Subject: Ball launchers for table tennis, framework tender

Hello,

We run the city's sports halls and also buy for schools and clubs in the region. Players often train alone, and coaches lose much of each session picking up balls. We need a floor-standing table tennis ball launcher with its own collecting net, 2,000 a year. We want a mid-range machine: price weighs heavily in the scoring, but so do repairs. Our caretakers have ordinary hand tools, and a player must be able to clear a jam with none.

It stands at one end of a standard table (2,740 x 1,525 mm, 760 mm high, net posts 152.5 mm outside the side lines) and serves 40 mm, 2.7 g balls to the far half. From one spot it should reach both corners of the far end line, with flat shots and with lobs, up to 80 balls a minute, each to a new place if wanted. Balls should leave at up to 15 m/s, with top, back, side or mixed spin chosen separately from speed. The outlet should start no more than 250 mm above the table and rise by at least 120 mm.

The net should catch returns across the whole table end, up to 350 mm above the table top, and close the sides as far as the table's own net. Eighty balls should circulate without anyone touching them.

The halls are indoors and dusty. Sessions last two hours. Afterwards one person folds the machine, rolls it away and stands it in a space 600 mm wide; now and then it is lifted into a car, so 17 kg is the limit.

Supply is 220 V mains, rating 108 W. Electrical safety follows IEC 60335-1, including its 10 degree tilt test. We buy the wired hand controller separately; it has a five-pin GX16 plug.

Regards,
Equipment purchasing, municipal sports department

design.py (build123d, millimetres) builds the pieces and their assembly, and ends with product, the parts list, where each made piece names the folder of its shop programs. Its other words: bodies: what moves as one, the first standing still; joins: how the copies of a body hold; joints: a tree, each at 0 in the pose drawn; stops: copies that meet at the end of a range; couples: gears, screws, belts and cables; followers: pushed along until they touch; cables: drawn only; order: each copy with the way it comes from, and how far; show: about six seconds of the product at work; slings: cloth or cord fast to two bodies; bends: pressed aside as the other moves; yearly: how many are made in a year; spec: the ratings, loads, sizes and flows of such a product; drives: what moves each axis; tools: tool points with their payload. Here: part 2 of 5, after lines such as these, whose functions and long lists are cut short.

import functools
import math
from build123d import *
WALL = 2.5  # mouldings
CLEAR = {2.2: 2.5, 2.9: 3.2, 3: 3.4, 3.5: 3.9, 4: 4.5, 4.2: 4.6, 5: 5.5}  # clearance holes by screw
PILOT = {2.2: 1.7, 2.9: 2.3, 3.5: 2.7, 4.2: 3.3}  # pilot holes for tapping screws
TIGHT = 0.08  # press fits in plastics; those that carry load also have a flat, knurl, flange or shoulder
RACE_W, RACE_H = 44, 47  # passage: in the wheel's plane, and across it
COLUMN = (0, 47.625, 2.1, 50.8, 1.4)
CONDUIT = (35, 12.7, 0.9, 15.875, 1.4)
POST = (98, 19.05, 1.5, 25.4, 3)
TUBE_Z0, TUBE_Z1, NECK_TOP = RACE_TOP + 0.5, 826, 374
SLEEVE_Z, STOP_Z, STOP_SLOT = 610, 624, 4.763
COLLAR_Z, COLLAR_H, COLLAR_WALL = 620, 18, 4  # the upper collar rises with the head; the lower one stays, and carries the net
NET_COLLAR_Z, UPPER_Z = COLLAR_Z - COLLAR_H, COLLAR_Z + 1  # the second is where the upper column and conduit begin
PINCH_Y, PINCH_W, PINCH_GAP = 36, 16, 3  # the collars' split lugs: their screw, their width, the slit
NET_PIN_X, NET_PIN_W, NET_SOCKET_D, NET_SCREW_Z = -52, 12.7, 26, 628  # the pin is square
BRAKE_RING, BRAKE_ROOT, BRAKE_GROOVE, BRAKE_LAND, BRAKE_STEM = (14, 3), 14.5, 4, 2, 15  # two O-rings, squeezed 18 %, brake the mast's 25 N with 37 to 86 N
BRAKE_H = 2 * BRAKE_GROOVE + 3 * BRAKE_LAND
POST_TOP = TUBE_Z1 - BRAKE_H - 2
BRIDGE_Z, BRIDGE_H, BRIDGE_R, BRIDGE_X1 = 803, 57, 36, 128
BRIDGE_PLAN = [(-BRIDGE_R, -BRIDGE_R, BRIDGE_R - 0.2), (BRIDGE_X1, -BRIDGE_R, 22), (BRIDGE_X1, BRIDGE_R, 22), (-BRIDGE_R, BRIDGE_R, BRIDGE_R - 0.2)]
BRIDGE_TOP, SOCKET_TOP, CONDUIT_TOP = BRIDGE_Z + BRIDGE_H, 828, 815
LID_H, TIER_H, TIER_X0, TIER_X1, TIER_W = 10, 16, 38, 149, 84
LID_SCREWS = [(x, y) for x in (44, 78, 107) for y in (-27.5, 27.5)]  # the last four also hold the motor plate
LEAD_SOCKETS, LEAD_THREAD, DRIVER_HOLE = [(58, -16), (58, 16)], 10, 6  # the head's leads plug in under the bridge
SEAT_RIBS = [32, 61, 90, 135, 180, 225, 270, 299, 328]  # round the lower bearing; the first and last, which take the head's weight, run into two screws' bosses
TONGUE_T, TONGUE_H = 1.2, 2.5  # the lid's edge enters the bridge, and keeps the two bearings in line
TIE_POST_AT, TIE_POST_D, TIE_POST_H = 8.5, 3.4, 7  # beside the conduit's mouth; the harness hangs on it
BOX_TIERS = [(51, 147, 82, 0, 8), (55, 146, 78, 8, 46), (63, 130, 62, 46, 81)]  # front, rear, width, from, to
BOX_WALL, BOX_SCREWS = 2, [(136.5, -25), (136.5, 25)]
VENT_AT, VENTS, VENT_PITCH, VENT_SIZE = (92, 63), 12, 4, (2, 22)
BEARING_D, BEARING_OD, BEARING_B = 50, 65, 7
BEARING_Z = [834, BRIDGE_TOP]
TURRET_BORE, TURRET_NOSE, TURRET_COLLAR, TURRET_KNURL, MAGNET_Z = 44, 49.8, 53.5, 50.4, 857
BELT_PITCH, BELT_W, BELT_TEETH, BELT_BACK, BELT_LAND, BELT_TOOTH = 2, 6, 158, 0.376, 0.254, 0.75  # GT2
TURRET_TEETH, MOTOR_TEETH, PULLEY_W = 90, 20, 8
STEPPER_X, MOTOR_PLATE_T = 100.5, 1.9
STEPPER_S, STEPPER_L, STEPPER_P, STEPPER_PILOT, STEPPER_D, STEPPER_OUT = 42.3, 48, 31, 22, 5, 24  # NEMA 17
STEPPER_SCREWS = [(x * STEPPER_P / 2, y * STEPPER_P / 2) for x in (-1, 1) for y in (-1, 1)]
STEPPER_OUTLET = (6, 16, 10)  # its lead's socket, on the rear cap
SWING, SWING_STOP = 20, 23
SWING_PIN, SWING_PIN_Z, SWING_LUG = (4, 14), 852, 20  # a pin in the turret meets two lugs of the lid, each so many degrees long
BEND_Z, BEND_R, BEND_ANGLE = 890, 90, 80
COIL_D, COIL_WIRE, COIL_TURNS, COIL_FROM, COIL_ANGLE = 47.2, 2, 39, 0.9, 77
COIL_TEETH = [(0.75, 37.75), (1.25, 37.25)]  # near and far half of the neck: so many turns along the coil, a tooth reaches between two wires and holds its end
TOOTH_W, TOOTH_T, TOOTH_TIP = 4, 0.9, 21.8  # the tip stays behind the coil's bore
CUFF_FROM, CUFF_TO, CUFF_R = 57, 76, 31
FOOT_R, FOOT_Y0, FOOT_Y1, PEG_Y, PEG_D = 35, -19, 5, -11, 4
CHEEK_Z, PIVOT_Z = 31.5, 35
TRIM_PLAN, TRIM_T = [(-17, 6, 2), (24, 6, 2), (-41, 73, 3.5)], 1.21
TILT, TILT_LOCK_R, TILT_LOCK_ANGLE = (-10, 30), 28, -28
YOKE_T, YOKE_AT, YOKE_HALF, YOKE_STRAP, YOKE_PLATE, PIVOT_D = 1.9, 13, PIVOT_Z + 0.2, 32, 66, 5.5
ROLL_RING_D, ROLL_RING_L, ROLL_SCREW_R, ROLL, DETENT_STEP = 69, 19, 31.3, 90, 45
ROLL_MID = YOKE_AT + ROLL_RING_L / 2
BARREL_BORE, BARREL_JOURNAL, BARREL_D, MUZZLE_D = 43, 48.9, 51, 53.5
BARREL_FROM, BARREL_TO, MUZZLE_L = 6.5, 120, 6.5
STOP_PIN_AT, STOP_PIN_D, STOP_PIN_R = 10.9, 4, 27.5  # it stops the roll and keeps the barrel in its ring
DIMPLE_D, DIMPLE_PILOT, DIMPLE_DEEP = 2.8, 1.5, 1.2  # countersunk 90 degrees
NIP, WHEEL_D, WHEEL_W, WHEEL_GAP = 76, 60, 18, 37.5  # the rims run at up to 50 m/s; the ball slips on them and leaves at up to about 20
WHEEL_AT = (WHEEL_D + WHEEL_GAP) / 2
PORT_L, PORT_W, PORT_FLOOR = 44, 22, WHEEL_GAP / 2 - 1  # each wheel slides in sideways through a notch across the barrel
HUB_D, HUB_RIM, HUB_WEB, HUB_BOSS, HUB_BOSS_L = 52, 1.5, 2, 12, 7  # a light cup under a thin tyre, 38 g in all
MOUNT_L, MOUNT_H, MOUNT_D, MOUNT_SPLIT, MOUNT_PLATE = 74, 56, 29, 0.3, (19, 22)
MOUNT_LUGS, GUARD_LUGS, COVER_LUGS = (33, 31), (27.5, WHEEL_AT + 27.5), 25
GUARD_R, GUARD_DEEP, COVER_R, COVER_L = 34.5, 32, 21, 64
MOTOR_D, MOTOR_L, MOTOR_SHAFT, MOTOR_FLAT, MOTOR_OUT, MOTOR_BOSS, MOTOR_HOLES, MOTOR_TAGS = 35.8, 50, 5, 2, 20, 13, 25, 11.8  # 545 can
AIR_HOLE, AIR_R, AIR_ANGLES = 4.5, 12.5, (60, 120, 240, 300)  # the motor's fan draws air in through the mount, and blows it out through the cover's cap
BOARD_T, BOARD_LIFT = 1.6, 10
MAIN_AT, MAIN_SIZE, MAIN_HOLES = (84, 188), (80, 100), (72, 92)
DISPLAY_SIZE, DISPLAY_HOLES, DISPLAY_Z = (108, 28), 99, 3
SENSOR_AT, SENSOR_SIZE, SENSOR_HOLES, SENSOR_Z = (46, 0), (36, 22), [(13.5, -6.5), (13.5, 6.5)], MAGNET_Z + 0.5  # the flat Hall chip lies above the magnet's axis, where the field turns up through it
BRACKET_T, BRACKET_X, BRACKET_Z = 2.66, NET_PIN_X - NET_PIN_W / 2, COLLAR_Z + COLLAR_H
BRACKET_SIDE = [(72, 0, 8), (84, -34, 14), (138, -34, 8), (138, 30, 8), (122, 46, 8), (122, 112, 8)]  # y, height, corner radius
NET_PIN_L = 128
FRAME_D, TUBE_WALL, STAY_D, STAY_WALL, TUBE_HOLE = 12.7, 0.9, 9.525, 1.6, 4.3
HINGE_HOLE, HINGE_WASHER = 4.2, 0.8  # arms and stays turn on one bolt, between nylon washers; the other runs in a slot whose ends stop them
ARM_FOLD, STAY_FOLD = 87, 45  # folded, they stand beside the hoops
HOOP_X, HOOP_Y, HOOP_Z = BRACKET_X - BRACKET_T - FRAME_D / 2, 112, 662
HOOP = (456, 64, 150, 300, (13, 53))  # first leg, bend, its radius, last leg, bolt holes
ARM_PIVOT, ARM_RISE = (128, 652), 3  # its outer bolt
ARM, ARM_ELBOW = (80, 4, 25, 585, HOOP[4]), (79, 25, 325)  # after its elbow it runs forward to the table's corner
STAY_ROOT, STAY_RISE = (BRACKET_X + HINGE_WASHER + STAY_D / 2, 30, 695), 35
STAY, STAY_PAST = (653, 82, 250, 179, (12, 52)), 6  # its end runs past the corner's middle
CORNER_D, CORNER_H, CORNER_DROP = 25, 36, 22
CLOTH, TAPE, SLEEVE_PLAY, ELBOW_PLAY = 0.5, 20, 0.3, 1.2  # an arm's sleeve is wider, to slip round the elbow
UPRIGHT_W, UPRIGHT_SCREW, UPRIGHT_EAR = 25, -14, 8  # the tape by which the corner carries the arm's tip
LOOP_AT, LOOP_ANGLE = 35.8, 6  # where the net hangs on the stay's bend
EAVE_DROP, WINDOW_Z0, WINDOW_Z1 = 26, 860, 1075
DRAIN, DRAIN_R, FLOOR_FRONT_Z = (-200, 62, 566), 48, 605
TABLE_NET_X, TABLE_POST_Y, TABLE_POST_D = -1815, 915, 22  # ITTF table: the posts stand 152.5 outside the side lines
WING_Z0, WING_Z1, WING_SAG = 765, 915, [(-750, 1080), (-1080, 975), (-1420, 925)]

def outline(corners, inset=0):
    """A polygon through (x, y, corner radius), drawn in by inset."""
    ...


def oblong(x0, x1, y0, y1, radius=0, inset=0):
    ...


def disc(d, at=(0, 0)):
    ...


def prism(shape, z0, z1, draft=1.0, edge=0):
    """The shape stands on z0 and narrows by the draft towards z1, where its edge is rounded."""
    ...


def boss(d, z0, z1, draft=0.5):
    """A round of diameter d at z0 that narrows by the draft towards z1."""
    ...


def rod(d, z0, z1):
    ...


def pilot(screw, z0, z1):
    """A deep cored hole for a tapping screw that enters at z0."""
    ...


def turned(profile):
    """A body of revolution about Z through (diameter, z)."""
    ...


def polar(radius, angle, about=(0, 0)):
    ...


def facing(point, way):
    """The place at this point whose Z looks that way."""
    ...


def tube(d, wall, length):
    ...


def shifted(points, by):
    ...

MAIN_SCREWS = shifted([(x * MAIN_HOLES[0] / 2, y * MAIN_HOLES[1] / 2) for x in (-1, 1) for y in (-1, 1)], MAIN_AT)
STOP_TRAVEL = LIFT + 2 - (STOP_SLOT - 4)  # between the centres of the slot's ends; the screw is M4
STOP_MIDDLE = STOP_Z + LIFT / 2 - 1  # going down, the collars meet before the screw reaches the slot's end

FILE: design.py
def make_post():
    with BuildPart() as post:
        add(tube(*POST[1:3], POST_TOP - TUBE_Z0))
        with BuildSketch(Plane.XZ):  # its upper end keeps the mast from being pulled off
            with Locations((0, STOP_MIDDLE - TUBE_Z0)):
                SlotCenterToCenter(STOP_TRAVEL, STOP_SLOT, rotation=90)
        extrude(amount=-POST[1], mode=Mode.SUBTRACT)
    return post.part


BRAKE_D, BRAKE_STEM_D = POST[1] - 0.15, POST[1] - 2 * POST[2] - 0.25
BRAKE_GROOVES = [BRAKE_LAND + BRAKE_GROOVE / 2 + k * (BRAKE_LAND + BRAKE_GROOVE) for k in (0, 1)]
BRAKE_OUTSIDE = [(BRAKE_STEM_D - 1, -BRAKE_STEM), (BRAKE_STEM_D, 0.5 - BRAKE_STEM), (BRAKE_STEM_D, 0), (BRAKE_D, 0), (BRAKE_D, BRAKE_H - 0.5), (BRAKE_D - 1, BRAKE_H)]


def make_brake_plug():
    """In the post's top; its O-rings rub in the sleeve, so that the mast stays where it is let go"""
    with BuildPart() as plug:
        add(turned([(0, -BRAKE_STEM), *BRAKE_OUTSIDE, (0, BRAKE_H)]))
        for z in BRAKE_GROOVES:
            add(ring(BRAKE_ROOT, BRAKE_D, z - BRAKE_GROOVE / 2, z + BRAKE_GROOVE / 2), mode=Mode.SUBTRACT)
    return plug.part


def make_post_sleeve():
    with BuildPart() as sleeve:
        add(tube(*POST[3:], SOCKET_TOP - SLEEVE_Z))
        with Locations(facing((0, 0, STOP_Z - SLEEVE_Z), (0, 1, 0))):
            add(rod(4, 0, POST[3]), mode=Mode.SUBTRACT)  # M4
    return sleeve.part


COLLAR_D, COLLAR_LUG = COLUMN[3] + 2 * COLLAR_WALL, PINCH_Y + 6
COLLAR_BORE, NET_COLLAR_BORE, NET_SOCKET = COLUMN[3] + 0.1, COLUMN[1] + 0.075, NET_PIN_W + 0.1
NET_SOCKET_H, NET_WEB, NET_WEB_ANGLE = 2 * COLLAR_H, 4.6, 14


@functools.cache
def collar_skin(net):
    with BuildPart() as skin:
        add([prism(shape, 0, COLLAR_H, 1.7) for shape in (disc(COLLAR_D), disc(CONDUIT[3] + 2 * COLLAR_WALL - 1, (CONDUIT[0], 0)))])
        add(prism(oblong(-PINCH_W / 2, PINCH_W / 2, 0, COLLAR_LUG, 1.5), 0, COLLAR_H, 0.5))
        if net:
            with Locations((NET_PIN_X, 0)):
                add(boss(NET_SOCKET_D, 0, NET_SOCKET_H, 1.2))
            for side in (-1, 1):
                with Locations(Location((NET_PIN_X, 0, 0), side * NET_WEB_ANGLE) * Pos(0, side * (NET_SOCKET_D - NET_WEB - 1) / 2)):
                    add(prism(oblong(0, -NET_PIN_X - COLLAR_D / 4, -NET_WEB / 2, NET_WEB / 2), 0, COLLAR_H, 1.7))
    return skin.part


def split_collar(net, bore, conduit, machined):
    """A slit ring that a screw draws shut. All its openings are cored from below; the column's is bored afterwards."""
    with BuildPart() as collar:
        add(collar_skin(net))
        add(rod(bore, 0, COLLAR_H) if machined else boss(bore - 0.6, 0, COLLAR_H, 1.5), mode=Mode.SUBTRACT)
        add(prism(oblong(-PINCH_GAP / 2, PINCH_GAP / 2, 0, COLLAR_LUG + 1), 0, COLLAR_H), mode=Mode.SUBTRACT)
        with Locations((CONDUIT[0], 0)):
            add(boss(conduit + 0.85, 0, COLLAR_H, 1), mode=Mode.SUBTRACT)
        if machined:
            with Locations(facing((0, PINCH_Y, COLLAR_H / 2), (1, 0, 0))):
                add([rod(CLEAR[5], 0, PINCH_W), rod(5, 0, -PINCH_W)], mode=Mode.SUBTRACT)  # M5
    return collar.part


def make_collar(machined=True):
    return split_collar(False, COLLAR_BORE, CONDUIT[3], machined)


def make_net_collar(machined=True):
    half = NET_SOCKET / 2 - (0 if machined else 0.25)
    with BuildPart() as collar:
        add(split_collar(True, NET_COLLAR_BORE, CONDUIT[1], machined))
        add(prism(oblong(NET_PIN_X - half, NET_PIN_X + half, -half, half), 0, NET_SOCKET_H, 0 if machined else 0.7), mode=Mode.SUBTRACT)
        if machined:
            with Locations(facing((NET_PIN_X, 0, NET_SCREW_Z - NET_COLLAR_Z), (0, 1, 0))):
                add(rod(4, 0, NET_SOCKET_D), mode=Mode.SUBTRACT)  # M4
    return collar.part


BRIDGE_SOCKETS = [(COLUMN, SOCKET_TOP, RACE_W + 0.5), (CONDUIT, CONDUIT_TOP, CONDUIT[3] - 3), (POST, SOCKET_TOP, POST[1])]  # tubes, height of the socket's top, opening above


@functools.cache
def bridge_pins():
    """The tubes' sockets and the screws' wells, which open downwards."""
    with BuildPart() as pins:
        for (x, _, _, d, _), top, _ in BRIDGE_SOCKETS:
            with Locations((x, 0)):
                add(boss(d + 0.6, -4, top - BRIDGE_Z, 0.5 if x != CONDUIT[0] else 0.8))
        with Locations(*LID_SCREWS):
            add(boss(8, -1, BRIDGE_H - WALL))
    return pins.part


@functools.cache
def bridge_skin():
    with BuildPart() as skin:
        add(prism(outline(BRIDGE_PLAN), BRIDGE_H, 0, 1, 3))
        add(boss(COLUMN[3] + 5.4, 1, -4, 1))
        add(bridge_pins(), mode=Mode.SUBTRACT)
    return skin.part


def tongue(play=0):
    """Under the lid's wall; with play, its rebate in the bridge."""
    deep = TONGUE_H + 10 * play
    with BuildPart() as lip:
        add(prism(outline(BRIDGE_PLAN, WALL - TONGUE_T - play), 0, -deep, 2))
        add(prism(outline(BRIDGE_PLAN, WALL + 10 * play), -deep, 0, 0), mode=Mode.SUBTRACT)
    return lip.part


def make_bridge():
    ledge = BEARING_Z[0] - BRIDGE_Z
    with BuildSketch() as ribs:
        with Locations(*[Location((0, 0, 0), angle) for angle in SEAT_RIBS]):
            add(oblong(COLUMN[3] / 2 + 1, math.hypot(*LID_SCREWS[0]) - 4.5, -1.3, 1.3))
        add(outline(BRIDGE_PLAN, 1.5), mode=Mode.INTERSECT)
    with BuildPart() as bridge:
        add(bridge_skin())
        add(prism(outline(BRIDGE_PLAN, WALL), BRIDGE_H, WALL, 1), mode=Mode.SUBTRACT)
        for (x, _, _, d, _), top, _ in BRIDGE_SOCKETS:
            with Locations((x, 0)):
                add(boss(d + 5.4, 1, top + WALL - BRIDGE_Z))
        with Locations(*LID_SCREWS):
            add(boss(13.4, WALL - 0.2, BRIDGE_H))
        add(prism(ribs.sketch, WALL - 0.2, ledge + BEARING_B, 0.5))
        with Locations((0, 0, BRIDGE_H)):
            add(tongue(0.02), mode=Mode.SUBTRACT)
        add(rod(BEARING_OD - TIGHT, ledge, ledge + BEARING_B), mode=Mode.SUBTRACT)
        add(rod(BEARING_OD - 5, SOCKET_TOP + WALL - BRIDGE_Z, ledge), mode=Mode.SUBTRACT)
        add(bridge_pins(), mode=Mode.SUBTRACT)
        for (x, *_), top, d in BRIDGE_SOCKETS:
            with Locations((x, 0)):
                add(rod(d, top - BRIDGE_Z, top + WALL - BRIDGE_Z), mode=Mode.SUBTRACT)
        with Locations((CONDUIT[0], TIE_POST_AT, CONDUIT_TOP + WALL - BRIDGE_Z)):
            add(boss(TIE_POST_D, 0, TIE_POST_H))
        with Locations(*LID_SCREWS):
            add(rod(CLEAR[3.5], BRIDGE_H - WALL, BRIDGE_H), mode=Mode.SUBTRACT)
        with Locations(*LEAD_SOCKETS):
            add(rod(LEAD_THREAD + 0.2, 0, WALL), mode=Mode.SUBTRACT)
        with Locations(*shifted(STEPPER_SCREWS, (STEPPER_X, 0))):  # they let a driver tighten the belt
            add(rod(DRIVER_HOLE, 0, WALL), mode=Mode.SUBTRACT)
    return bridge.part


SENSOR_SCREWS = shifted(SENSOR_HOLES, SENSOR_AT)
TOWER_TOP = TIER_H + BOX_TIERS[1][4] - BOX_WALL


def tier_plan(inset=0):
    return oblong(TIER_X0, TIER_X1, -TIER_W / 2, TIER_W / 2, 4, inset)


@functools.cache
def lid_skin():
    with BuildPart() as skin:
        add(prism(outline(BRIDGE_PLAN), 0, LID_H, 1, 2))
        add(prism(tier_plan(), 0, TIER_H, 1, 1))
        with Locations(*BOX_SCREWS):
            add(boss(9, TIER_H - 1, TOWER_TOP))
    return skin.part


def make_lid():
    under = TIER_H - WALL
    with BuildSketch() as eaves:
        add(tier_plan(WALL))
        add(outline(BRIDGE_PLAN), mode=Mode.SUBTRACT)
    with BuildSketch() as hall:
        add(outline(BRIDGE_PLAN, WALL))
        add(tier_plan(WALL), mode=Mode.INTERSECT)
    with BuildSketch() as fence:  # backs the bearing's ribs where the wall is far off
        Circle(BRIDGE_R - 0.5)
        Circle(BRIDGE_R - WALL - 0.2, mode=Mode.SUBTRACT)
        add(oblong(20, BRIDGE_R, -26, 26), mode=Mode.INTERSECT)
    with BuildSketch() as lugs:  # the swing's stops hang from the fence
        for side in (-1, 1):
            touch = polar(SWING_PIN[0] / 2, side * (SWING_STOP + 90))
            Polygon(touch, *[polar(2 * BRIDGE_R, side * angle, touch) for angle in (SWING_STOP, SWING_STOP + SWING_LUG)[::side]], align=None)
        add(fence.sketch, mode=Mode.INTERSECT)
    with BuildPart() as lid:
        add(lid_skin())
        add(prism(eaves.sketch, 0, under), mode=Mode.SUBTRACT)
        add(prism(hall.sketch, 0, under), mode=Mode.SUBTRACT)
        add(prism(outline(BRIDGE_PLAN, WALL), 0, LID_H - WALL), mode=Mode.SUBTRACT)
        add(prism(fence.sketch, LID_H - 1, 0, 0.5))
        add([tongue(), prism(lugs.sketch, 1, SWING_PIN_Z - SWING_PIN[0] / 2 - BRIDGE_TOP, 0.5)])
        with PolarLocations(0, 9):  # ribs that seat the upper bearing
            add(prism(oblong(BEARING_OD / 2 - 2.5, BRIDGE_R - 1, -1.3, 1.3), LID_H - 1, 0))
        add(rod(BEARING_OD - TIGHT, 0, BEARING_B), mode=Mode.SUBTRACT)
        add(rod(BEARING_D + 1, 0, LID_H), mode=Mode.SUBTRACT)
        side = STEPPER_S / 2 + 1.5
        add(prism(oblong(STEPPER_X - side, STEPPER_X + side, -side, side, 8), under, TIER_H, 0), mode=Mode.SUBTRACT)
        add(prism(oblong(STEPPER_X - side - 13, STEPPER_X, -STEPPER_OUTLET[1] / 2 - 1, STEPPER_OUTLET[1] / 2 + 1, 3), under, TIER_H, 0), mode=Mode.SUBTRACT)  # for the stepper's socket and lead
        for x, y in LID_SCREWS:
            with Locations((x, y)):
                add(boss(7.6, under + 1, MOTOR_PLATE_T if x > STEPPER_X - 30 else 0))
                add(pilot(3.5, 0, under + 0.5), mode=Mode.SUBTRACT)
        with Locations(*SENSOR_SCREWS):
            add(boss(6.2, under + 1, SENSOR_Z - BRIDGE_TOP))
            add(pilot(2.9, SENSOR_Z - BRIDGE_TOP, under), mode=Mode.SUBTRACT)
        with Locations(*BOX_SCREWS):
            add(boss(5, under, TOWER_TOP - 7), mode=Mode.SUBTRACT)
            add(rod(PILOT[2.9], TOWER_TOP - 7, TOWER_TOP), mode=Mode.SUBTRACT)
    return lid.part


@functools.cache
def motor_box_body(inset=0):
    with BuildPart() as body:
        for x0, x1, wide, z0, z1 in BOX_TIERS:
            add(prism(oblong(x0, x1, -wide / 2, wide / 2, 7, inset), max(z0 - 3, 0), z1 - inset, 3, 2.6 - inset if z0 else 0))
        x0, x1, wide, z0, z1 = BOX_TIERS[-1]
        add(prism(oblong(x1 - 26, x1 + 9, -17, 17, 15, inset), z0 - 3, z1 + 4 - inset, 3, 10 - inset))  # the round blister at the rear
    return body.part


def vent_slits(side):
    with BuildPart() as slits:
        with BuildSketch(Plane.XZ.offset(-side * (BOX_TIERS[-1][2] / 2 - 6))):
            with Locations(VENT_AT):
                with GridLocations(VENT_PITCH, 0, VENTS, 1):
                    Rectangle(*VENT_SIZE)
        extrude(amount=-side * 8)
    return slits.part


def make_motor_box():
    with BuildPart() as box:
        add(motor_box_body())
        add(motor_box_body(BOX_WALL), mode=Mode.SUBTRACT)
        add([vent_slits(-1), vent_slits(1)], mode=Mode.SUBTRACT)
        with Locations(*BOX_SCREWS):
            add(rod(CLEAR[2.9], TOWER_TOP - TIER_H, TOWER_TOP - TIER_H + BOX_WALL), mode=Mode.SUBTRACT)
    return box.part


def make_motor_plate():
    """Its slots tighten the belt"""
    with BuildPart() as plate:
        with BuildSketch():
            add(outline([(-29, -32.5, 3), (23, -32.5, 17), (23, 32.5, 17), (-29, 32.5, 3)]))
            SlotCenterToCenter(1.5, STEPPER_PILOT + 0.3, mode=Mode.SUBTRACT)
            with Locations(*STEPPER_SCREWS):
                SlotCenterToCenter(1.5, CLEAR[3], mode=Mode.SUBTRACT)
            with Locations(*shifted(LID_SCREWS[2:], (-STEPPER_X, 0))):
                Circle(CLEAR[3.5] / 2, mode=Mode.SUBTRACT)
        extrude(amount=MOTOR_PLATE_T)
    return plate.part


TURRET_H, COLLAR_FROM, COLLAR_TO = BEND_Z - BEARING_Z[0], BEARING_B + PULLEY_W, BEARING_Z[1] - BEARING_Z[0]
TURRET_SEAT = BEARING_D + 0.015  # m5
TURRET_LOWER = [(BEARING_D - 1, 0), (TURRET_SEAT, 0.5), (TURRET_SEAT, BEARING_B + 0.3), (TURRET_KNURL, BEARING_B + 0.8), (TURRET_KNURL, COLLAR_FROM), (TURRET_COLLAR, COLLAR_FROM)]
TURRET_UPPER = [(TURRET_NOSE - 1, TURRET_H), (TURRET_NOSE, TURRET_H - 0.5), (TURRET_NOSE, COLLAR_TO + BEARING_B + 1), (TURRET_SEAT, COLLAR_TO + BEARING_B), (TURRET_SEAT, COLLAR_TO), (TURRET_COLLAR, COLLAR_TO)]
MAGNET_D, MAGNET_T = 4, 2


def make_turret():
    """The hollow shaft of the swing"""
    with BuildPart() as turret:
        add(turned([(TURRET_BORE, 1), (TURRET_BORE + 2, 0), *TURRET_LOWER, *TURRET_UPPER[::-1], (TURRET_BORE, TURRET_H)]))
        with Locations(facing((0, 0, TURRET_H + PEG_Y), (0, 1, 0))):
            Cylinder(PEG_D / 2 + 0.05, BEARING_OD, mode=Mode.SUBTRACT)
        with Locations(facing((TURRET_COLLAR / 2, 0, MAGNET_Z - BEARING_Z[0]), (1, 0, 0))):
            Hole(MAGNET_D / 2 + 0.05, MAGNET_T)
        with Locations(facing((0, 0, SWING_PIN_Z - BEARING_Z[0]), (1, 0, 0))):
            add(rod(SWING_PIN[0], 0, TURRET_COLLAR), mode=Mode.SUBTRACT)
    return turret.part


def toothed(teeth):
    """A pulley's outline for the GT2 belt."""
    top = teeth * BELT_PITCH / math.tau - BELT_LAND
    with BuildSketch() as shape:
        Circle(top)
        with PolarLocations(top, teeth):
            SlotOverall(2 * BELT_TOOTH, 1.2, mode=Mode.SUBTRACT)
    return shape.sketch


def make_turret_pulley():
    with BuildPart() as pulley:
        extrude(toothed(TURRET_TEETH), amount=PULLEY_W)
        add(rod(TURRET_KNURL - TIGHT, 0, PULLEY_W), mode=Mode.SUBTRACT)
    return pulley.part


# ---------------------------------------------------------------- neck

BEND_CENTRE = (-BEND_R, 0)
PIVOT = polar(BEND_R, BEND_ANGLE, BEND_CENTRE)
TILT_LOCK = polar(TILT_LOCK_R, TILT_LOCK_ANGLE, PIVOT)
CUFF_MID = (CUFF_FROM + CUFF_TO) / 2
NECK_SCREWS = [(-FOOT_R - 3.5, -7), (FOOT_R + 3.5, -5), polar(BEND_R + CUFF_R + 3.5, CUFF_MID, BEND_CENTRE), polar(BEND_R - CUFF_R - 3.5, CUFF_MID + 1, BEND_CENTRE)]
NECK_LUG = 3.5
CHEEK_PLAN = [(-27, FOOT_Y1 - 3, 0), (FOOT_R - 3, FOOT_Y1 - 3, 0), (*polar(110, 65, BEND_CENTRE), 10), (*polar(106, CUFF_TO - 0.5, BEND_CENTRE), 0), (*polar(70, CUFF_TO - 0.5, BEND_CENTRE), 0), (*polar(62, CUFF_FROM - 2, BEND_CENTRE), 12)]


def bend_sector(start, end, inset=0):
    return outline([(*polar(radius, angle, BEND_CENTRE), 0) for radius, angle in ((40, start), (140, start), (140, end), (40, end))], inset)


def round_the_bend(radius, start, end):
    with BuildPart() as ring:
        with BuildSketch(Plane((*polar(BEND_R, start, BEND_CENTRE), 0), z_dir=(*polar(1, start + 90), 0), x_dir=(0, 0, -1))):
            Circle(radius)
        revolve(axis=Axis((*BEND_CENTRE, 0), (0, 0, 1)), revolution_arc=end - start)
    return ring.part


def about_turret(radius, y0, y1):
    """A half round about the turret's axis, with drafted ends."""
    with BuildPart() as drum:
        Cylinder(radius, 4 * FOOT_R, rotation=(90, 0, 0))
        add(prism(oblong(-2 * radius, 2 * radius, y0, y1), 0, FOOT_R + 1), mode=Mode.INTERSECT)
    return drum.part


def cuff(inset):
    with BuildPart() as ring:
        add(round_the_bend(CUFF_R - inset, CUFF_FROM - 5, CUFF_TO + 5))
        add(prism(bend_sector(CUFF_FROM, CUFF_TO, inset), 0, FOOT_R), mode=Mode.INTERSECT)
    return ring.part


def ear_plan():
    with BuildSketch() as shape:
        SlotCenterPoint(polar(BEND_R, BEND_ANGLE - 3.5, BEND_CENTRE), PIVOT, 16)
    return shape.sketch


@functools.cache
def neck_skin(far):
    with BuildPart() as skin:
        add(about_turret(FOOT_R, FOOT_Y0, FOOT_Y1))
        add(prism(outline(CHEEK_PLAN), 0, CHEEK_Z))
        add(cuff(0))
        add(prism(ear_plan(), 0, CHEEK_Z + 0.5))
        with Locations(PIVOT):
            add(boss(12, CHEEK_Z, PIVOT_Z, 2))
        with Locations(*NECK_SCREWS):
            add(boss(8.6, 0, 2 * NECK_LUG if far else NECK_LUG, 1))
        if far:
            with Locations(TILT_LOCK):
                add(boss(13, CHEEK_Z - 1, YOKE_HALF, 2))
    return skin.part


def neck_half(far):
    ceiling, opening = CHEEK_Z - WALL, COIL_D / 2 + 1
    with BuildSketch() as between:  # from the foot's top to the cuff
        add(outline([(-90, FOOT_Y1 + 0.2, 0), (60, FOOT_Y1 + 0.2, 0), (*polar(160, CUFF_FROM - 0.2, BEND_CENTRE), 0), (*polar(20, CUFF_FROM - 0.2, BEND_CENTRE), 0)]))
    with BuildSketch() as cheek:
        add(outline(CHEEK_PLAN, WALL))
        add(between.sketch, mode=Mode.INTERSECT)
    with BuildSketch() as back:  # the coil bulges out between the cheeks
        add(between.sketch)
        add(disc(2 * BEND_R - 20, BEND_CENTRE), mode=Mode.SUBTRACT)
    with BuildSketch() as crown:
        add(outline(CHEEK_PLAN, WALL))
        add(bend_sector(CUFF_FROM, CUFF_TO, WALL + 0.3), mode=Mode.INTERSECT)
    with BuildPart() as half:
        add(neck_skin(far))
        add([about_turret(FOOT_R - WALL, FOOT_Y0 + WALL, -6), about_turret(FOOT_R - WALL, -3.5, FOOT_Y1 - WALL), cuff(WALL)], mode=Mode.SUBTRACT)
        add([prism(cheek.sketch, 0, ceiling), prism(back.sketch, 0, opening), prism(crown.sketch, 0, ceiling)], mode=Mode.SUBTRACT)
        add(prism(bend_sector(CUFF_TO + 0.1, 100), 0, CHEEK_Z - 4), mode=Mode.SUBTRACT)  # room for the barrel between the ears
        with Locations((0, -0.2, 0)):
            Cylinder(TURRET_NOSE / 2, 2 * FOOT_R, rotation=(90, 0, 0), align=(Align.CENTER, Align.CENTER, Align.MIN), mode=Mode.SUBTRACT)
        add(round_the_bend(COIL_D / 2, 0, BEND_ANGLE), mode=Mode.SUBTRACT)
        with Locations(*[Location((*BEND_CENTRE, 0), COIL_FROM + COIL_ANGLE * turns / COIL_TURNS) for turns in COIL_TEETH[far]]):
            add(prism(oblong(BEND_R - TOOTH_W / 2, BEND_R + TOOTH_W / 2, -TOOTH_T / 2, TOOTH_T / 2), TOOTH_TIP, ceiling + 0.5, -1))
        with Locations((0, PEG_Y)):
            add(boss(PEG_D, FOOT_R - 1, TURRET_BORE / 2 + 0.5))
        with Locations(PIVOT):
            add(rod(5, 0, PIVOT_Z), mode=Mode.SUBTRACT)  # M4 insert
        with Locations(*NECK_SCREWS):
            add(rod(PILOT[2.9] if far else CLEAR[2.9], 0, 2 * NECK_LUG), mode=Mode.SUBTRACT)
        if far:
            with Locations(TILT_LOCK):
                add(boss(12, ceiling + 1, YOKE_HALF - 9, 2))
                add(rod(6, opening, YOKE_HALF), mode=Mode.SUBTRACT)  # M5 insert
            mirror(about=Plane.XY, mode=Mode.REPLACE)
    return half.part


def make_near_neck():
    return neck_half(False)


def make_far_neck():
    return neck_half(True)


def make_neck_trim():
    with BuildPart() as trim:
        extrude(outline(TRIM_PLAN), amount=TRIM_T)
    return trim.part


# ---------------------------------------------------------------- head

ROLL_SCREWS = [polar(ROLL_SCREW_R, 45 + 90 * k) for k in range(4)]
ARM_FROM = -YOKE_AT + 2 * YOKE_T  # where the yoke's arms leave their bends


def yoke_face():
    """Across the barrel. The wider upper half of the opening is the roll's travel."""
    flat = YOKE_HALF - YOKE_T
    with BuildSketch() as shape:
        RectangleRounded(2 * flat - 6, YOKE_PLATE, 8)
        Rectangle(2 * flat, YOKE_STRAP)
        Circle(BARREL_JOURNAL / 2 + 0.4, mode=Mode.SUBTRACT)
        with BuildSketch(mode=Mode.SUBTRACT):
            Circle(STOP_PIN_R + 0.3)
            add(oblong(-40, 40, -40, -STOP_PIN_D / 2), mode=Mode.SUBTRACT)
        with Locations(*ROLL_SCREWS):
            Circle(CLEAR[2.9] / 2, mode=Mode.SUBTRACT)
    return shape.sketch

def yoke_arm(far):
    """Along the barrel, about the tilt axis. The far arm has the clamp's slot, whose ends stop the tilt."""
    half, play = YOKE_STRAP / 2, math.degrees((CLEAR[5] - 5) / 2 / TILT_LOCK_R)
    plan = [(ARM_FROM, -half, 0), (4, -half, 8), (11, 0, 8), (4, half, 8), (ARM_FROM, half, 0)]
    if far:
        plan = [(ARM_FROM, -half, 0), (4, -half, 8), (25, -31, 7), (39, -10, 25), (35, half - 4, 7), (4, half, 8), (ARM_FROM, half, 0)]
    with BuildSketch() as shape:
        add(outline(plan))
        Circle(PIVOT_D / 2 + 0.1, mode=Mode.SUBTRACT)
        if far:
            with BuildLine(mode=Mode.PRIVATE) as way:
                CenterArc((0, 0), TILT_LOCK_R, TILT_LOCK_ANGLE + TILT[0] + play, TILT[1] - TILT[0] - 2 * play)
            SlotArc(way.edge(), CLEAR[5], mode=Mode.SUBTRACT)
    return shape.sketch


def make_yoke():
    outer = YOKE_HALF + YOKE_T
    with BuildPart() as yoke:
        extrude(Plane.YZ.offset(-YOKE_AT) * yoke_face(), amount=YOKE_T)
        extrude(Plane.XZ.offset(YOKE_HALF) * yoke_arm(False), amount=YOKE_T)
        extrude(Plane.XZ.offset(-outer) * yoke_arm(True), amount=YOKE_T)
        for side in (-1, 1):
            with BuildSketch():
                with Locations((ARM_FROM, side * (YOKE_HALF - YOKE_T))):
                    Circle(2 * YOKE_T)
                    Circle(YOKE_T, mode=Mode.SUBTRACT)
                    Rectangle(2 * YOKE_T, 2 * YOKE_T, align=(Align.MAX, Align.MIN if side > 0 else Align.MAX), mode=Mode.INTERSECT)
            extrude(amount=YOKE_STRAP / 2, both=True)
    return yoke.part


ROLL_BORE, ROLL_PILOT_DEEP = BARREL_JOURNAL + 0.1, 10
ROLL_RING_NOSE = [(ROLL_RING_D - 6, ROLL_RING_L), (ROLL_RING_D, ROLL_RING_L - 3)]


def make_roll_ring():
    with BuildPart() as ring:
        add(turned([(ROLL_BORE, 0), (ROLL_RING_D, 0), *ROLL_RING_NOSE[::-1], (ROLL_BORE + 0.6, ROLL_RING_L), (ROLL_BORE, ROLL_RING_L - 0.3)]))
        with Locations(*ROLL_SCREWS):
            add(rod(PILOT[2.9], 0, ROLL_PILOT_DEEP), mode=Mode.SUBTRACT)
        with Locations((0, 0, ROLL_RING_L / 2)):
            Cylinder(5 / 2, 2 * ROLL_RING_D, rotation=(90, 0, 0), mode=Mode.SUBTRACT)  # M5: the lock above, the detent below
    return ring.part


BARREL_SHOULDER = YOKE_AT + ROLL_RING_L + 0.1
BARREL_OUTSIDE = [(BARREL_JOURNAL - 1, BARREL_FROM), (BARREL_JOURNAL, BARREL_FROM + 0.5), (BARREL_JOURNAL, BARREL_SHOULDER), (BARREL_D, BARREL_SHOULDER), (BARREL_D, BARREL_TO - MUZZLE_L), (MUZZLE_D, BARREL_TO - MUZZLE_L), (MUZZLE_D, BARREL_TO - 1), (MUZZLE_D - 2, BARREL_TO)]
DIMPLES = [polar(1, -90 + k * DETENT_STEP) for k in range(-ROLL // DETENT_STEP, ROLL // DETENT_STEP + 1)]


def make_barrel():
    """Along Z from the tilt axis, with Y up."""
    with BuildPart() as barrel:
        add(turned([(BARREL_BORE, BARREL_FROM + 1), (BARREL_BORE + 2, BARREL_FROM), *BARREL_OUTSIDE, (BARREL_BORE, BARREL_TO)]))
        with Locations(*[(0, side * (PORT_FLOOR + BARREL_D / 2), NIP) for side in (-1, 1)]):
            Box(BARREL_D, BARREL_D, PORT_L, mode=Mode.SUBTRACT)
        with Locations(facing((0, 0, NIP), (1, 0, 0))):
            Cylinder(PEG_D / 2 + 0.05, 2 * BARREL_D, mode=Mode.SUBTRACT)
        with Locations(facing((0, 0, STOP_PIN_AT), (0, 1, 0))):
            add(rod(STOP_PIN_D, 0, BARREL_D), mode=Mode.SUBTRACT)
        for x, y in DIMPLES:
            with Locations(facing((x * BARREL_JOURNAL / 2, y * BARREL_JOURNAL / 2, ROLL_MID), (x, y, 0))):
                CounterSinkHole(DIMPLE_PILOT / 2, DIMPLE_D / 2, DIMPLE_DEEP, 90)
    return barrel.part


MOUNT_SCREWS = [(side * MOUNT_LUGS[0], -MOUNT_LUGS[1]) for side in (-1, 1)]
GUARD_EARS = [(side * GUARD_LUGS[0], GUARD_LUGS[1]) for side in (-1, 1)]
COVER_SCREWS = [(side * COVER_LUGS, WHEEL_AT) for side in (-1, 1)]
MOTOR_SCREWS = [(side * MOTOR_HOLES / 2, WHEEL_AT) for side in (-1, 1)]


def mount_box(inset=0):
    return prism(oblong(-MOUNT_L / 2, MOUNT_L / 2, -MOUNT_H / 2, MOUNT_H / 2, 7, inset), MOUNT_SPLIT, MOUNT_D - inset, 1, 6 - inset)


def mount_plate():
    with BuildSketch() as shape:
        add(disc(2 * GUARD_R + 1, (0, WHEEL_AT)))
        add(oblong(-GUARD_R + 2, GUARD_R - 2, MOUNT_H / 2 - 2, WHEEL_AT))
        with Locations(*GUARD_EARS):
            Circle(4.5)
        add(oblong(-50, 50, 0, MOUNT_H / 2 - 2), mode=Mode.SUBTRACT)
    return shape.sketch


@functools.cache
def motor_mount_skin():
    with BuildPart() as skin:
        add(mount_box())
        add(prism(mount_plate(), MOUNT_SPLIT, MOUNT_PLATE[1], 0))
        with Locations(*MOUNT_SCREWS):
            add(boss(8.4, MOUNT_SPLIT, NECK_LUG, 1))
        with Locations(*[(x, -y) for x, y in MOUNT_SCREWS]):
            add(boss(7.6, MOUNT_SPLIT, MOUNT_PLATE[1] + 0.5))
        with Locations(*GUARD_EARS):
            add(boss(7, MOUNT_PLATE[1], MOUNT_PLATE[1] + 5))
    return skin.part


def make_motor_mount():
    """Two of these close round the barrel, each with its motor on its own side. X runs along the barrel, Z towards the motor."""
    low, high = MOUNT_PLATE
    with BuildPart() as sheltered:  # under the plate, wall and bosses are drafted the other way
        add(prism(oblong(-MOUNT_LUGS[0], MOUNT_LUGS[0], MOUNT_H / 2 - 2, MOUNT_H / 2 + 0.4), low, MOUNT_SPLIT))
        with Locations(*[(x, -y) for x, y in MOUNT_SCREWS]):
            add(boss(8.4, low, MOUNT_SPLIT, 1))
        add(prism(mount_plate(), 0, low, 0), mode=Mode.INTERSECT)
    with BuildPart() as mount:
        add(mount_box())
        extrude(Plane.XY.offset(low) * mount_plate(), amount=high - low)
        add(sheltered.part)
        with Locations(*MOUNT_SCREWS):
            add(boss(8.4, MOUNT_SPLIT, NECK_LUG, 1))
            add(rod(CLEAR[2.9], 0, NECK_LUG), mode=Mode.SUBTRACT)
        with Locations(*[(x, -y) for x, y in MOUNT_SCREWS]):
            add(boss(7.6, MOUNT_SPLIT, high + 0.5))
            add(pilot(2.9, 0, high - 2), mode=Mode.SUBTRACT)
        with Locations(*GUARD_EARS):
            add(boss(7, high, high + 5))
            add(rod(PILOT[2.9], low, high + 5), mode=Mode.SUBTRACT)
        add(mount_box(WALL), mode=Mode.SUBTRACT)
        Cylinder(BARREL_D / 2, 2 * MOUNT_L, rotation=(0, 90, 0), mode=Mode.SUBTRACT)
        add(prism(oblong(-PORT_L / 2 - 3, PORT_L / 2 + 3, -MOUNT_H, MOUNT_H), 0, PORT_W / 2, 3), mode=Mode.SUBTRACT)
        add(boss(PEG_D, MOUNT_D - 1, BARREL_BORE / 2 + 0.7))
        for places, d in (([(0, WHEEL_AT)], MOTOR_BOSS + 0.2), (MOTOR_SCREWS, CLEAR[3]), (COVER_SCREWS, CLEAR[2.9]), ([polar(AIR_R, angle, (0, WHEEL_AT)) for angle in AIR_ANGLES], AIR_HOLE)):
            with Locations(*places):
                add(rod(d, low, high), mode=Mode.SUBTRACT)
    return mount.part


@functools.cache
def motor_cover_skin():
    with BuildPart() as skin:
        add(prism(disc(2 * COVER_R), 0, COVER_L, 1, 3))
        add(prism(oblong(-COVER_LUGS - 3.5, COVER_LUGS + 3.5, -3.2, 3.2, 1.5), 0, 8))
    return skin.part


def make_motor_cover():
    with BuildPart() as cover:
        add(motor_cover_skin())
        add(prism(disc(2 * COVER_R - 4), 0, COVER_L - 2, 1, 1), mode=Mode.SUBTRACT)
        with Locations((-COVER_LUGS, 0), (COVER_LUGS, 0)):
            add(rod(PILOT[2.9], 0, 8), mode=Mode.SUBTRACT)
        with PolarLocations(AIR_R, 8):  # the one nearest the barrel takes the lead, clear of the motor's bearing
            add(rod(AIR_HOLE, COVER_L - 2, COVER_L), mode=Mode.SUBTRACT)
    return cover.part


GUARD_FROM = MOUNT_LUGS[1] + 5.5


@functools.cache
def wheel_guard_skin():
    with BuildPart() as skin:
        add(prism(disc(2 * GUARD_R, (0, WHEEL_AT)), 0, GUARD_DEEP, 1, 3))
        add(prism(oblong(-50, 50, GUARD_FROM, 100), 0, GUARD_DEEP + 1), mode=Mode.INTERSECT)
        with Locations(*GUARD_EARS):
            add(boss(11, 0, WALL, 1))
    return skin.part


def make_wheel_guard():
    with BuildPart() as guard:
        add(wheel_guard_skin())
        add(prism(disc(2 * GUARD_R - 4, (0, WHEEL_AT)), 0, GUARD_DEEP - 2, 1, 1), mode=Mode.SUBTRACT)
        with Locations(*GUARD_EARS):
            add(rod(CLEAR[2.9], 0, WALL), mode=Mode.SUBTRACT)
    return guard.part


HUB_TOP = WHEEL_W / 2 + HUB_BOSS_L
HUB_SCREW_Z = HUB_TOP - HUB_BOSS_L / 2
HUB_OUTSIDE = [(HUB_BOSS - 1, HUB_TOP), (HUB_BOSS, HUB_TOP - 0.5), (HUB_BOSS, WHEEL_W / 2), (HUB_D, WHEEL_W / 2), (HUB_D, -WHEEL_W / 2)]
HUB_INSIDE = [(HUB_D - 2 * HUB_RIM, -WHEEL_W / 2), (HUB_D - 2 * HUB_RIM, WHEEL_W / 2 - HUB_WEB), (MOTOR_SHAFT, WHEEL_W / 2 - HUB_WEB)]
HUB_MOUTH = [(MOTOR_SHAFT + 1, HUB_TOP), (MOTOR_SHAFT, HUB_TOP - 0.5)]


def make_wheel_hub():
    """Its boss seats on the shaft's ring; two set screws face each other, one on the flat, and keep it in balance."""
    with BuildPart() as hub:
        add(turned([*HUB_OUTSIDE, *HUB_INSIDE, *HUB_MOUTH[::-1]]))
        with Locations((0, 0, HUB_SCREW_Z)):
            Cylinder(3 / 2, HUB_BOSS + 1, rotation=(90, 0, 0), mode=Mode.SUBTRACT)  # M3
    return hub.part


def make_tyre():
    """Thin, and moulded true to its hub's bore, in place of grinding"""
    with BuildPart() as tyre:
        add(ring(HUB_D, WHEEL_D, -WHEEL_W / 2, WHEEL_W / 2))
    return tyre.part


# ---------------------------------------------------------------- boards


def bare_board(size, holes, d=3.2):
    with BuildPart() as board:
        with BuildSketch():
            Rectangle(*size)
            with Locations(*holes):
                Circle(d / 2, mode=Mode.SUBTRACT)
        extrude(amount=BOARD_T)
    return board.part


def make_main_board():
    return bare_board(MAIN_SIZE, shifted(MAIN_SCREWS, (-MAIN_AT[0], -MAIN_AT[1])))


def make_display_board():
    return bare_board(DISPLAY_SIZE, [(-DISPLAY_HOLES / 2, 0), (DISPLAY_HOLES / 2, 0)], CLEAR[2.2])


def make_sensor_board():
    return bare_board(SENSOR_SIZE, SENSOR_HOLES)


# ---------------------------------------------------------------- net: its frame stands on a square pin in the lower collar, and folds like a fan

FORWARD, UP = Vector(-1, 0, 0), Vector(0, 0, 1)
SIDES = (-1, 1)


def bend_path(first, *bends):
    """Runs along X; each bend (angle, radius, the leg after it) turns towards Y."""
    with BuildLine() as path:
        leg = Line((0, 0), (first, 0))
        for angle, radius, last in bends:
            bend = JernArc(leg @ 1, leg % 1, radius, angle)
            leg = Line(bend @ 1, bend @ 1 + (bend % 1) * last)
    return path.wire()


def bent_tube(d, wall, first, angle, radius, last, holes=(), elbow=None):
    """The bolt holes lie in the plane of the bend."""
    with BuildPart() as piece:
        with BuildSketch(Plane.YZ):
            Circle(d / 2)
            Circle(d / 2 - wall, mode=Mode.SUBTRACT)
        sweep(path=bend_path(first, (angle, radius, last), *[elbow] * bool(elbow)))
        for x in holes:
            with Locations((x, 0, 0)):
                Cylinder(TUBE_HOLE / 2, 2 * d, rotation=(90, 0, 0), mode=Mode.SUBTRACT)
    return piece.part


def round_bend(bent, angle):
    return Pos(bent[0], bent[2]) * Rot(Z=angle) * Pos(0, -bent[2])


def on_bracket(root, rise, side=1):
    """Where a tube of the frame starts: it rises outwards, and its bend turns forward."""
    way = Vector(0, side * math.cos(math.radians(rise)), math.sin(math.radians(rise)))
    return Plane((root[0], side * root[1], root[2]), x_dir=way, z_dir=way.cross(FORWARD))


def along(start, bent, angle, run=0, inward=0):
    """A point of such a tube: so far round its bend, then straight on, and off its axis towards the bend's centre."""
    first, _, radius = bent[:3]
    return start.from_local_coords(polar(run, angle, polar(radius - inward, angle - 90, (first, radius))))


HOOP_ROOT, ARM_ROOT = (HOOP_X, HOOP_Y, HOOP_Z), (HOOP_X - HINGE_WASHER, *polar(-ARM[4][1], ARM_RISE, ARM_PIVOT))
FOREARM = (ARM[3], *ARM_ELBOW)  # the arm from its first bend on
HOOP_START, ARM_START, STAY_START = on_bracket(HOOP_ROOT, 90), on_bracket(ARM_ROOT, ARM_RISE), on_bracket(STAY_ROOT, STAY_RISE)
STAY_TIP = along(STAY_START, STAY, STAY[1], STAY[3] - STAY_PAST)
STAY_WAY = (STAY_TIP - along(STAY_START, STAY, STAY[1])).normalized()
STAY_DIP = math.degrees(math.asin(STAY_WAY.Z))


def bolt_places(root, rise, bent):
    return [on_bracket(root, rise, side).from_local_coords((x, 0)) for side in SIDES for x in bent[4]]


HOOP_BOLTS, ARM_BOLTS, STAY_BOLTS = bolt_places(HOOP_ROOT, 90, HOOP), bolt_places(ARM_ROOT, ARM_RISE, ARM), bolt_places(STAY_ROOT, STAY_RISE, STAY)
HINGES = [(ARM_BOLTS[3], ARM[4], ARM_RISE + 180, ARM_FOLD), (STAY_BOLTS[2], STAY[4], STAY_RISE, STAY_FOLD)]  # pivot, bolt holes, where the slot begins, its arc


def make_net_bracket():
    with BuildPart() as bracket:
        with BuildSketch():
            add(outline(BRACKET_SIDE + [(-y, z, r) for y, z, r in BRACKET_SIDE[::-1]]))
            with Locations(*[(p.Y, p.Z - BRACKET_Z) for p in HOOP_BOLTS]):
                Circle(CLEAR[4] / 2, mode=Mode.SUBTRACT)
            with BuildSketch(mode=Mode.SUBTRACT):
                for pivot, (inner, outer), start, fold in HINGES:
                    centre, play = (pivot.Y, pivot.Z - BRACKET_Z), math.degrees((HINGE_HOLE - 4) / 2 / (outer - inner))
                    with BuildLine(mode=Mode.PRIVATE) as way:
                        CenterArc(centre, outer - inner, start + play, fold - 2 * play)
                    SlotArc(way.edge(), HINGE_HOLE)
                    add(disc(HINGE_HOLE, centre))
                mirror(about=Plane.YZ)
        extrude(amount=BRACKET_T)
    return bracket.part


def make_net_pin():
    with BuildPart() as pin:
        Box(NET_PIN_W, NET_PIN_W, NET_PIN_L, align=(Align.CENTER, Align.CENTER, Align.MIN))
    return pin.part


def make_hoop():
    return bent_tube(FRAME_D, TUBE_WALL, *HOOP)


def make_arm():
    return bent_tube(FRAME_D, TUBE_WALL, *ARM, ARM_ELBOW)


def make_stay():
    return bent_tube(STAY_D, STAY_WALL, *STAY)


def filler_outside(d, holes):
    """From end to end; it is as long again beyond the last bolt as before the first."""
    d, length = d - 2 * TUBE_WALL - 0.2, sum(holes)
    return [(d - 1.6, 0), (d, 0.8), (d, length - 0.8), (d - 1.6, length)]


def filler(d, holes):
    """Lies in a tube's root, so that the bolts clamp solid metal"""
    with BuildPart() as core:
        add(turned([(0, 0), *filler_outside(d, holes), (0, sum(holes))]))
        with Locations(*[(0, 0, z) for z in holes]):
            Cylinder(TUBE_HOLE / 2, 2 * d, rotation=(90, 0, 0), mode=Mode.SUBTRACT)
    return core.part


def make_frame_filler():
    return filler(FRAME_D, HOOP[4])


CORNER_TOP, CORNER_ROUND, STAY_SEAT = CORNER_H - CORNER_DROP, 7, 9.7
CORNER_STAY = facing((0, 0, 0), (math.cos(math.radians(STAY_DIP)), 0, -math.sin(math.radians(STAY_DIP))))


def make_corner():
    """Sits on a stay, which comes in from +X, and carries the upright tape."""
    with BuildPart() as corner:
        with BuildSketch(Plane.XZ):
            add(outline([(0, -CORNER_DROP, 0), (CORNER_D / 2, -CORNER_DROP, 0), (CORNER_D / 2, CORNER_TOP, CORNER_ROUND), (0, CORNER_TOP, 0)]))
        revolve(axis=Axis.Z)
        with Locations(CORNER_STAY):
            add(rod(STAY_SEAT, -STAY_PAST, CORNER_D), mode=Mode.SUBTRACT)
        with Locations(facing((0, 0, 0), (0, 1, 0))):
            add(rod(4, 0, CORNER_D), mode=Mode.SUBTRACT)  # M4
        with Locations((0, 0, UPRIGHT_SCREW)):
            Cylinder(PILOT[3.5] / 2, 2 * CORNER_D, rotation=(90, 0, 0), mode=Mode.SUBTRACT)
    return corner.part


def sleeve_radius(d, play=SLEEVE_PLAY):
    return d / 2 + play + CLOTH


def webbing(d, first, angle, radius, last, play=SLEEVE_PLAY):
    """Tubular webbing on a tube of the frame."""
    return bent_tube(2 * sleeve_radius(d, play), CLOTH, first, angle, radius, last)


SLEEVE_R, ARM_SLEEVE_R, SLEEVE_FROM, ARM_BARE = sleeve_radius(FRAME_D), sleeve_radius(FRAME_D, ELBOW_PLAY), 90, 5  # the hoops and arms are bare along the bracket


def make_hoop_sleeve():
    return webbing(FRAME_D, HOOP[0] - SLEEVE_FROM, *HOOP[1:4])


def make_arm_sleeve():
    return webbing(FRAME_D, FOREARM[0] - ARM_BARE, *ARM_ELBOW, ELBOW_PLAY)


def make_stay_loop():
    """A hook-and-loop tab, wound tight round the stay."""
    return webbing(STAY_D, 0.5, LOOP_ANGLE, STAY[2], 0.5, 0)


# The corners of the panels on the side of +y. The other side has the same panels, turned over. The cloth hangs in folds, and is drawn flat and taut
OUTWARD = Vector(0, SLEEVE_R, 0)
FOREARM_START = Plane(ARM_START.location * round_bend(ARM, ARM[1]))
CORNERS = [Pos(STAY_TIP.X, side * STAY_TIP.Y, STAY_TIP.Z) * Rot(Z=-side * math.degrees(math.atan2(STAY_WAY.Y, -STAY_WAY.X))) for side in SIDES]
KNEE, SHOULDER, NAPE = [along(HOOP_START, HOOP, HOOP[1] * k / 2) + OUTWARD for k in range(3)]
BROW = along(HOOP_START, HOOP, HOOP[1], HOOP[3]) + OUTWARD
HEEL = ARM_START.from_local_coords((HOOP_Y + SLEEVE_R - ARM_ROOT[1], 0)) + (FORWARD + UP).normalized() * ARM_SLEEVE_R
ELBOW = along(FOREARM_START, FOREARM, ARM_ELBOW[0] / 2) + UP * ARM_SLEEVE_R
LOOP = along(STAY_START, STAY, LOOP_AT, inward=sleeve_radius(STAY_D, 0))
HEM_Z = along(FOREARM_START, FOREARM, ARM_ELBOW[0], ARM_ELBOW[2] - UPRIGHT_W / 2).Z + ARM_SLEEVE_R
EAVE, HEM, TOE = [(CORNERS[1] * Pos(side * UPRIGHT_W / 2, (CORNER_D + CLOTH) / 2, z - STAY_TIP.Z)).position for side, z in ((1, STAY_TIP.Z - EAVE_DROP), (1, HEM_Z), (-1, HEM_Z))]
FLOOR_FRONT = (TOE.X, 0, FLOOR_FRONT_Z)  # just under the table's end


def cloth_plane(corners, side=1):
    a, b, c = [Vector(p.X, side * p.Y, p.Z) for p in map(Vector, corners[:3])]
    return Plane(a, x_dir=b - a, z_dir=(b - a).cross(c - a))


def laid_flat(corners):
    plane = cloth_plane(corners)
    return [tuple(plane.to_local_coords(Vector(p)))[:2] for p in corners]


def across(point):
    return Vector(point.X, -point.Y, point.Z)


PANELS = {"back": (HEEL, ELBOW, LOOP, KNEE), "lower gusset": (KNEE, LOOP, SHOULDER), "upper gusset": (SHOULDER, LOOP, NAPE), "rear roof": (NAPE, LOOP, BROW), "front roof": (BROW, LOOP, EAVE),
          "rear side": (LOOP, ELBOW, EAVE), "front side": (ELBOW, HEM, EAVE), "rear floor": (HEEL, DRAIN, ELBOW), "side floor": (ELBOW, DRAIN, TOE), "front floor": (TOE, DRAIN, FLOOR_FRONT),
          "rear chute": (across(Vector(DRAIN)), DRAIN, HEEL, across(HEEL)), "front chute": (DRAIN, across(Vector(DRAIN)), FLOOR_FRONT), "front wall": (TOE, across(TOE), FLOOR_FRONT)}
BOUND = {"upper gusset": [1], "front roof": [2], "rear side": [2], "front side": [0], "front wall": [0]}  # the edges that carry a binding


def cut_cloth(shape):
    with BuildPart() as cloth:
        extrude(shape, amount=CLOTH / 2, both=True)
    return cloth.part


def panel_shape(name):
    with BuildSketch() as shape:
        corners = laid_flat(PANELS[name])
        Polygon(*corners, align=None)
        if "chute" in name:  # half of the drain over the bowl
            add(disc(2 * DRAIN_R, (corners[1][0] / 2, 0)), mode=Mode.SUBTRACT)
    return shape.sketch


def binding_shape(name):
    corners = laid_flat(PANELS[name])
    with BuildSketch() as shape:
        for k in BOUND[name]:
            SlotCenterPoint((Vector(corners[k]) + Vector(corners[(k + 1) % len(corners)])) / 2, corners[k], 2 * TAPE)
        add(panel_shape(name), mode=Mode.INTERSECT)
    return shape.sketch


def make_back_mesh():
    return cut_cloth(panel_shape("back"))


def make_lower_gusset():
    return cut_cloth(panel_shape("lower gusset"))


def make_upper_gusset():
    return cut_cloth(panel_shape("upper gusset"))


def make_rear_roof():
    return cut_cloth(panel_shape("rear roof"))


def make_front_roof():
    return cut_cloth(panel_shape("front roof"))


def make_rear_side():
    return cut_cloth(panel_shape("rear side"))


def make_front_side():
    return cut_cloth(panel_shape("front side"))


def make_rear_floor():
    return cut_cloth(panel_shape("rear floor"))


def make_side_floor():
    return cut_cloth(panel_shape("side floor"))


def make_front_floor():
    return cut_cloth(panel_shape("front floor"))


def make_rear_chute():
    return cut_cloth(panel_shape("rear chute"))


def make_front_chute():
    return cut_cloth(panel_shape("front chute"))


def make_front_wall():
    """Closes the trough under the table's end; its top edge ties the arms' tips together"""
    return cut_cloth(panel_shape("front wall"))


def make_wall_binding():
    return cut_cloth(binding_shape("front wall"))


def make_shoulder_binding():
    return cut_cloth(binding_shape("upper gusset"))


def make_brow_binding():
    return cut_cloth(binding_shape("front roof"))


def make_eave_binding():
    return cut_cloth(binding_shape("rear side"))


def make_hem_binding():
    return cut_cloth(binding_shape("front side"))


def make_upright():
    """A tape; its screw's hole lies on the origin, and X runs down."""
    with BuildSketch() as shape:
        add(oblong(-UPRIGHT_EAR, STAY_TIP.Z + UPRIGHT_SCREW - HEM_Z, -UPRIGHT_W / 2, UPRIGHT_W / 2))
        Circle(CLEAR[3.5] / 2, mode=Mode.SUBTRACT)
    return cut_cloth(shape.sketch)


WING_X, WING_Y = TOE.X, TOE.Y


def wing_shape():
    """In x and z; it runs from the upright to the post of the table's net."""
    (x0, z0), (x1, z1), (x2, z2) = WING_SAG
    with BuildSketch() as shape:
        with BuildLine():
            Polyline((TABLE_NET_X, WING_Z1), (TABLE_NET_X, WING_Z0), (WING_X, HEM_Z), (WING_X, EAVE.Z), (x0, z0))
            ThreePointArc(*WING_SAG)
            Line((x2, z2), (TABLE_NET_X, WING_Z1))
        make_face()
    return shape.sketch


def make_wing():
    return cut_cloth(wing_shape())


def make_wing_binding():
    with BuildSketch() as inside:
        add(wing_shape())
        offset(amount=-TAPE)
        add(oblong(WING_X - 2 * TAPE, WING_X, HEM_Z + TAPE + 2, EAVE.Z - 2 * TAPE))
    with BuildSketch() as shape:
        add(wing_shape())
        add(inside.sketch, mode=Mode.SUBTRACT)
    return cut_cloth(shape.sketch)


CROWN_HALF = HOOP_Y - SLEEVE_R
APRON = (Vector(HEEL.X, -CROWN_HALF, HEEL.Z), Vector(HEEL.X, CROWN_HALF, HEEL.Z), Vector(HOOP_X, CROWN_HALF, WINDOW_Z0), Vector(HOOP_X, -CROWN_HALF, WINDOW_Z0))
WINDOW_OFF, WINDOW_HALF = SLEEVE_R + CLOTH / 2, HOOP_Y + 3  # it lies on the outside of the hoops' sleeves
WINDOW_PANEL = (KNEE.Z - WINDOW_Z1, HOOP[1], HOOP[2] + WINDOW_OFF, TAPE)


def make_apron():
    return cut_cloth(outline([(*p, 0) for p in laid_flat(APRON)]))


def make_window_panel():
    """The mesh above the head. It is pulled off when the head is raised by more than 60; the hook-and-loop tape along its sides isn't drawn"""
    with BuildPart() as panel:
        with BuildSketch(Plane.YZ):
            Rectangle(CLOTH, 2 * WINDOW_HALF)
        sweep(path=bend_path(WINDOW_PANEL[0], WINDOW_PANEL[1:]))
    return panel.part


def make_crown():
    """The mesh between the hoops' ends."""
    return cut_cloth(oblong(0, HOOP[3], -CROWN_HALF, CROWN_HALF))


def make_crown_binding():
    return cut_cloth(oblong(0, TAPE, -CROWN_HALF + 0.2, CROWN_HALF - 0.2))


# ---------------------------------------------------------------- bought parts

PITCH = {3: 0.5, 4: 0.7, 5: 0.8, 6: 1, 8: 1.25, 16: 1}
PAN_HEAD = {2.2: (4.2, 1.8), 2.9: (5.5, 2.4), 3: (5.6, 2.4), 3.5: (6.6, 2.9), 4: (8, 3.1), 4.2: (8, 3.5), 5: (9.5, 3.7)}  # diameter, height
BUTTON_HEAD = (5.7, 1.65)  # M3
THUMB_HEAD = {4: (16, 3.5, 9.5), 5: (20, 4, 11.5)}  # diameter, knurled disc, height


def shank(d, length):
    tip = (0.12 * d, 0.76 * d) if d in PITCH else (0.8 * d, 0.2 * d)  # machine screw, or tapping screw
    return [(d, 0), (d, tip[0] - length), (tip[1], -length), (0, -length)]


@functools.cache
def pan_screw(d, length, head=None):
    across_head, high = head or PAN_HEAD[d]
    with BuildPart() as screw:
        add(turned([(0, high), (0.6 * across_head, high), (across_head, 0.45 * high), (across_head, 0), *shank(d, length)]))
        with BuildSketch(Plane.XY.offset(high)):
            if head:
                RegularPolygon(d / 3, 6, major_radius=False)
            else:
                Rectangle(0.5 * across_head, 0.2 * d)
                Rectangle(0.2 * d, 0.5 * across_head)
        extrude(amount=-0.6 * high, mode=Mode.SUBTRACT)
    return screw.part


def sunk_screw(d, length):
    with BuildPart() as screw:
        add(turned([(0, 0), (2.24 * d, 0), (d, -0.62 * d), *shank(d, length)[1:]]))
        add(prism(hexagon(2), 0, -1.3, 0), mode=Mode.SUBTRACT)
    return screw.part


def hexagon(flats):
    with BuildSketch() as shape:
        RegularPolygon(flats / 2, 6, major_radius=False)
    return shape.sketch


def set_screw(d, length):
    with BuildPart() as screw:
        add(turned([(0, 0), *shank(d, length)]))
        add(prism(hexagon(d / 2), 0, -d / 2, 0), mode=Mode.SUBTRACT)
    return screw.part


def thumb_screw(d, length):
    head, thick, high = THUMB_HEAD[d]
    with BuildPart() as screw:
        add(turned([(0, high), (head - 1, high), (head, high - 0.5), (head, high - thick), (2 * d, high - thick), (2 * d, 0), *shank(d, length)]))
        with Locations((0, 0, high - thick / 2)), PolarLocations(head / 2, 24):
            Box(0.8, 0.8, thick, rotation=(0, 0, 45), mode=Mode.SUBTRACT)
    return screw.part


SHOULDER_L, SHOULDER_THREAD = 2.5, 6


def shoulder_screw():
    """DIN 923 M4; its shoulder seats on z = 0."""
    with BuildPart() as screw:
        add(turned([(0, SHOULDER_L + 2.4), (8.5, SHOULDER_L + 2.4), (8.5, SHOULDER_L), (PIVOT_D, SHOULDER_L), (PIVOT_D, 0), *shank(4, SHOULDER_THREAD)]))
        with Locations((0, 0, SHOULDER_L + 2.4)):
            Box(9, 1.2, 2.4, mode=Mode.SUBTRACT)
    return screw.part


def hex_nut(d, flats, high, collar=0):
    with BuildPart() as nut:
        add(prism(hexagon(flats), 0, high, 0))
        if collar:
            add(boss(flats - 0.4, high, high + collar, 15))
        add(rod(d, 0, high + collar), mode=Mode.SUBTRACT)
    return nut.part


def dowel(d, length):
    return turned([(0, 0), (0.8 * d, 0), (d, 0.1 * d), (d, length - 0.1 * d), (0.8 * d, length), (0, length)])


def ring(bore, outside, z0, z1):
    return turned([(bore, z0), (outside, z0), (outside, z1), (bore, z1)])
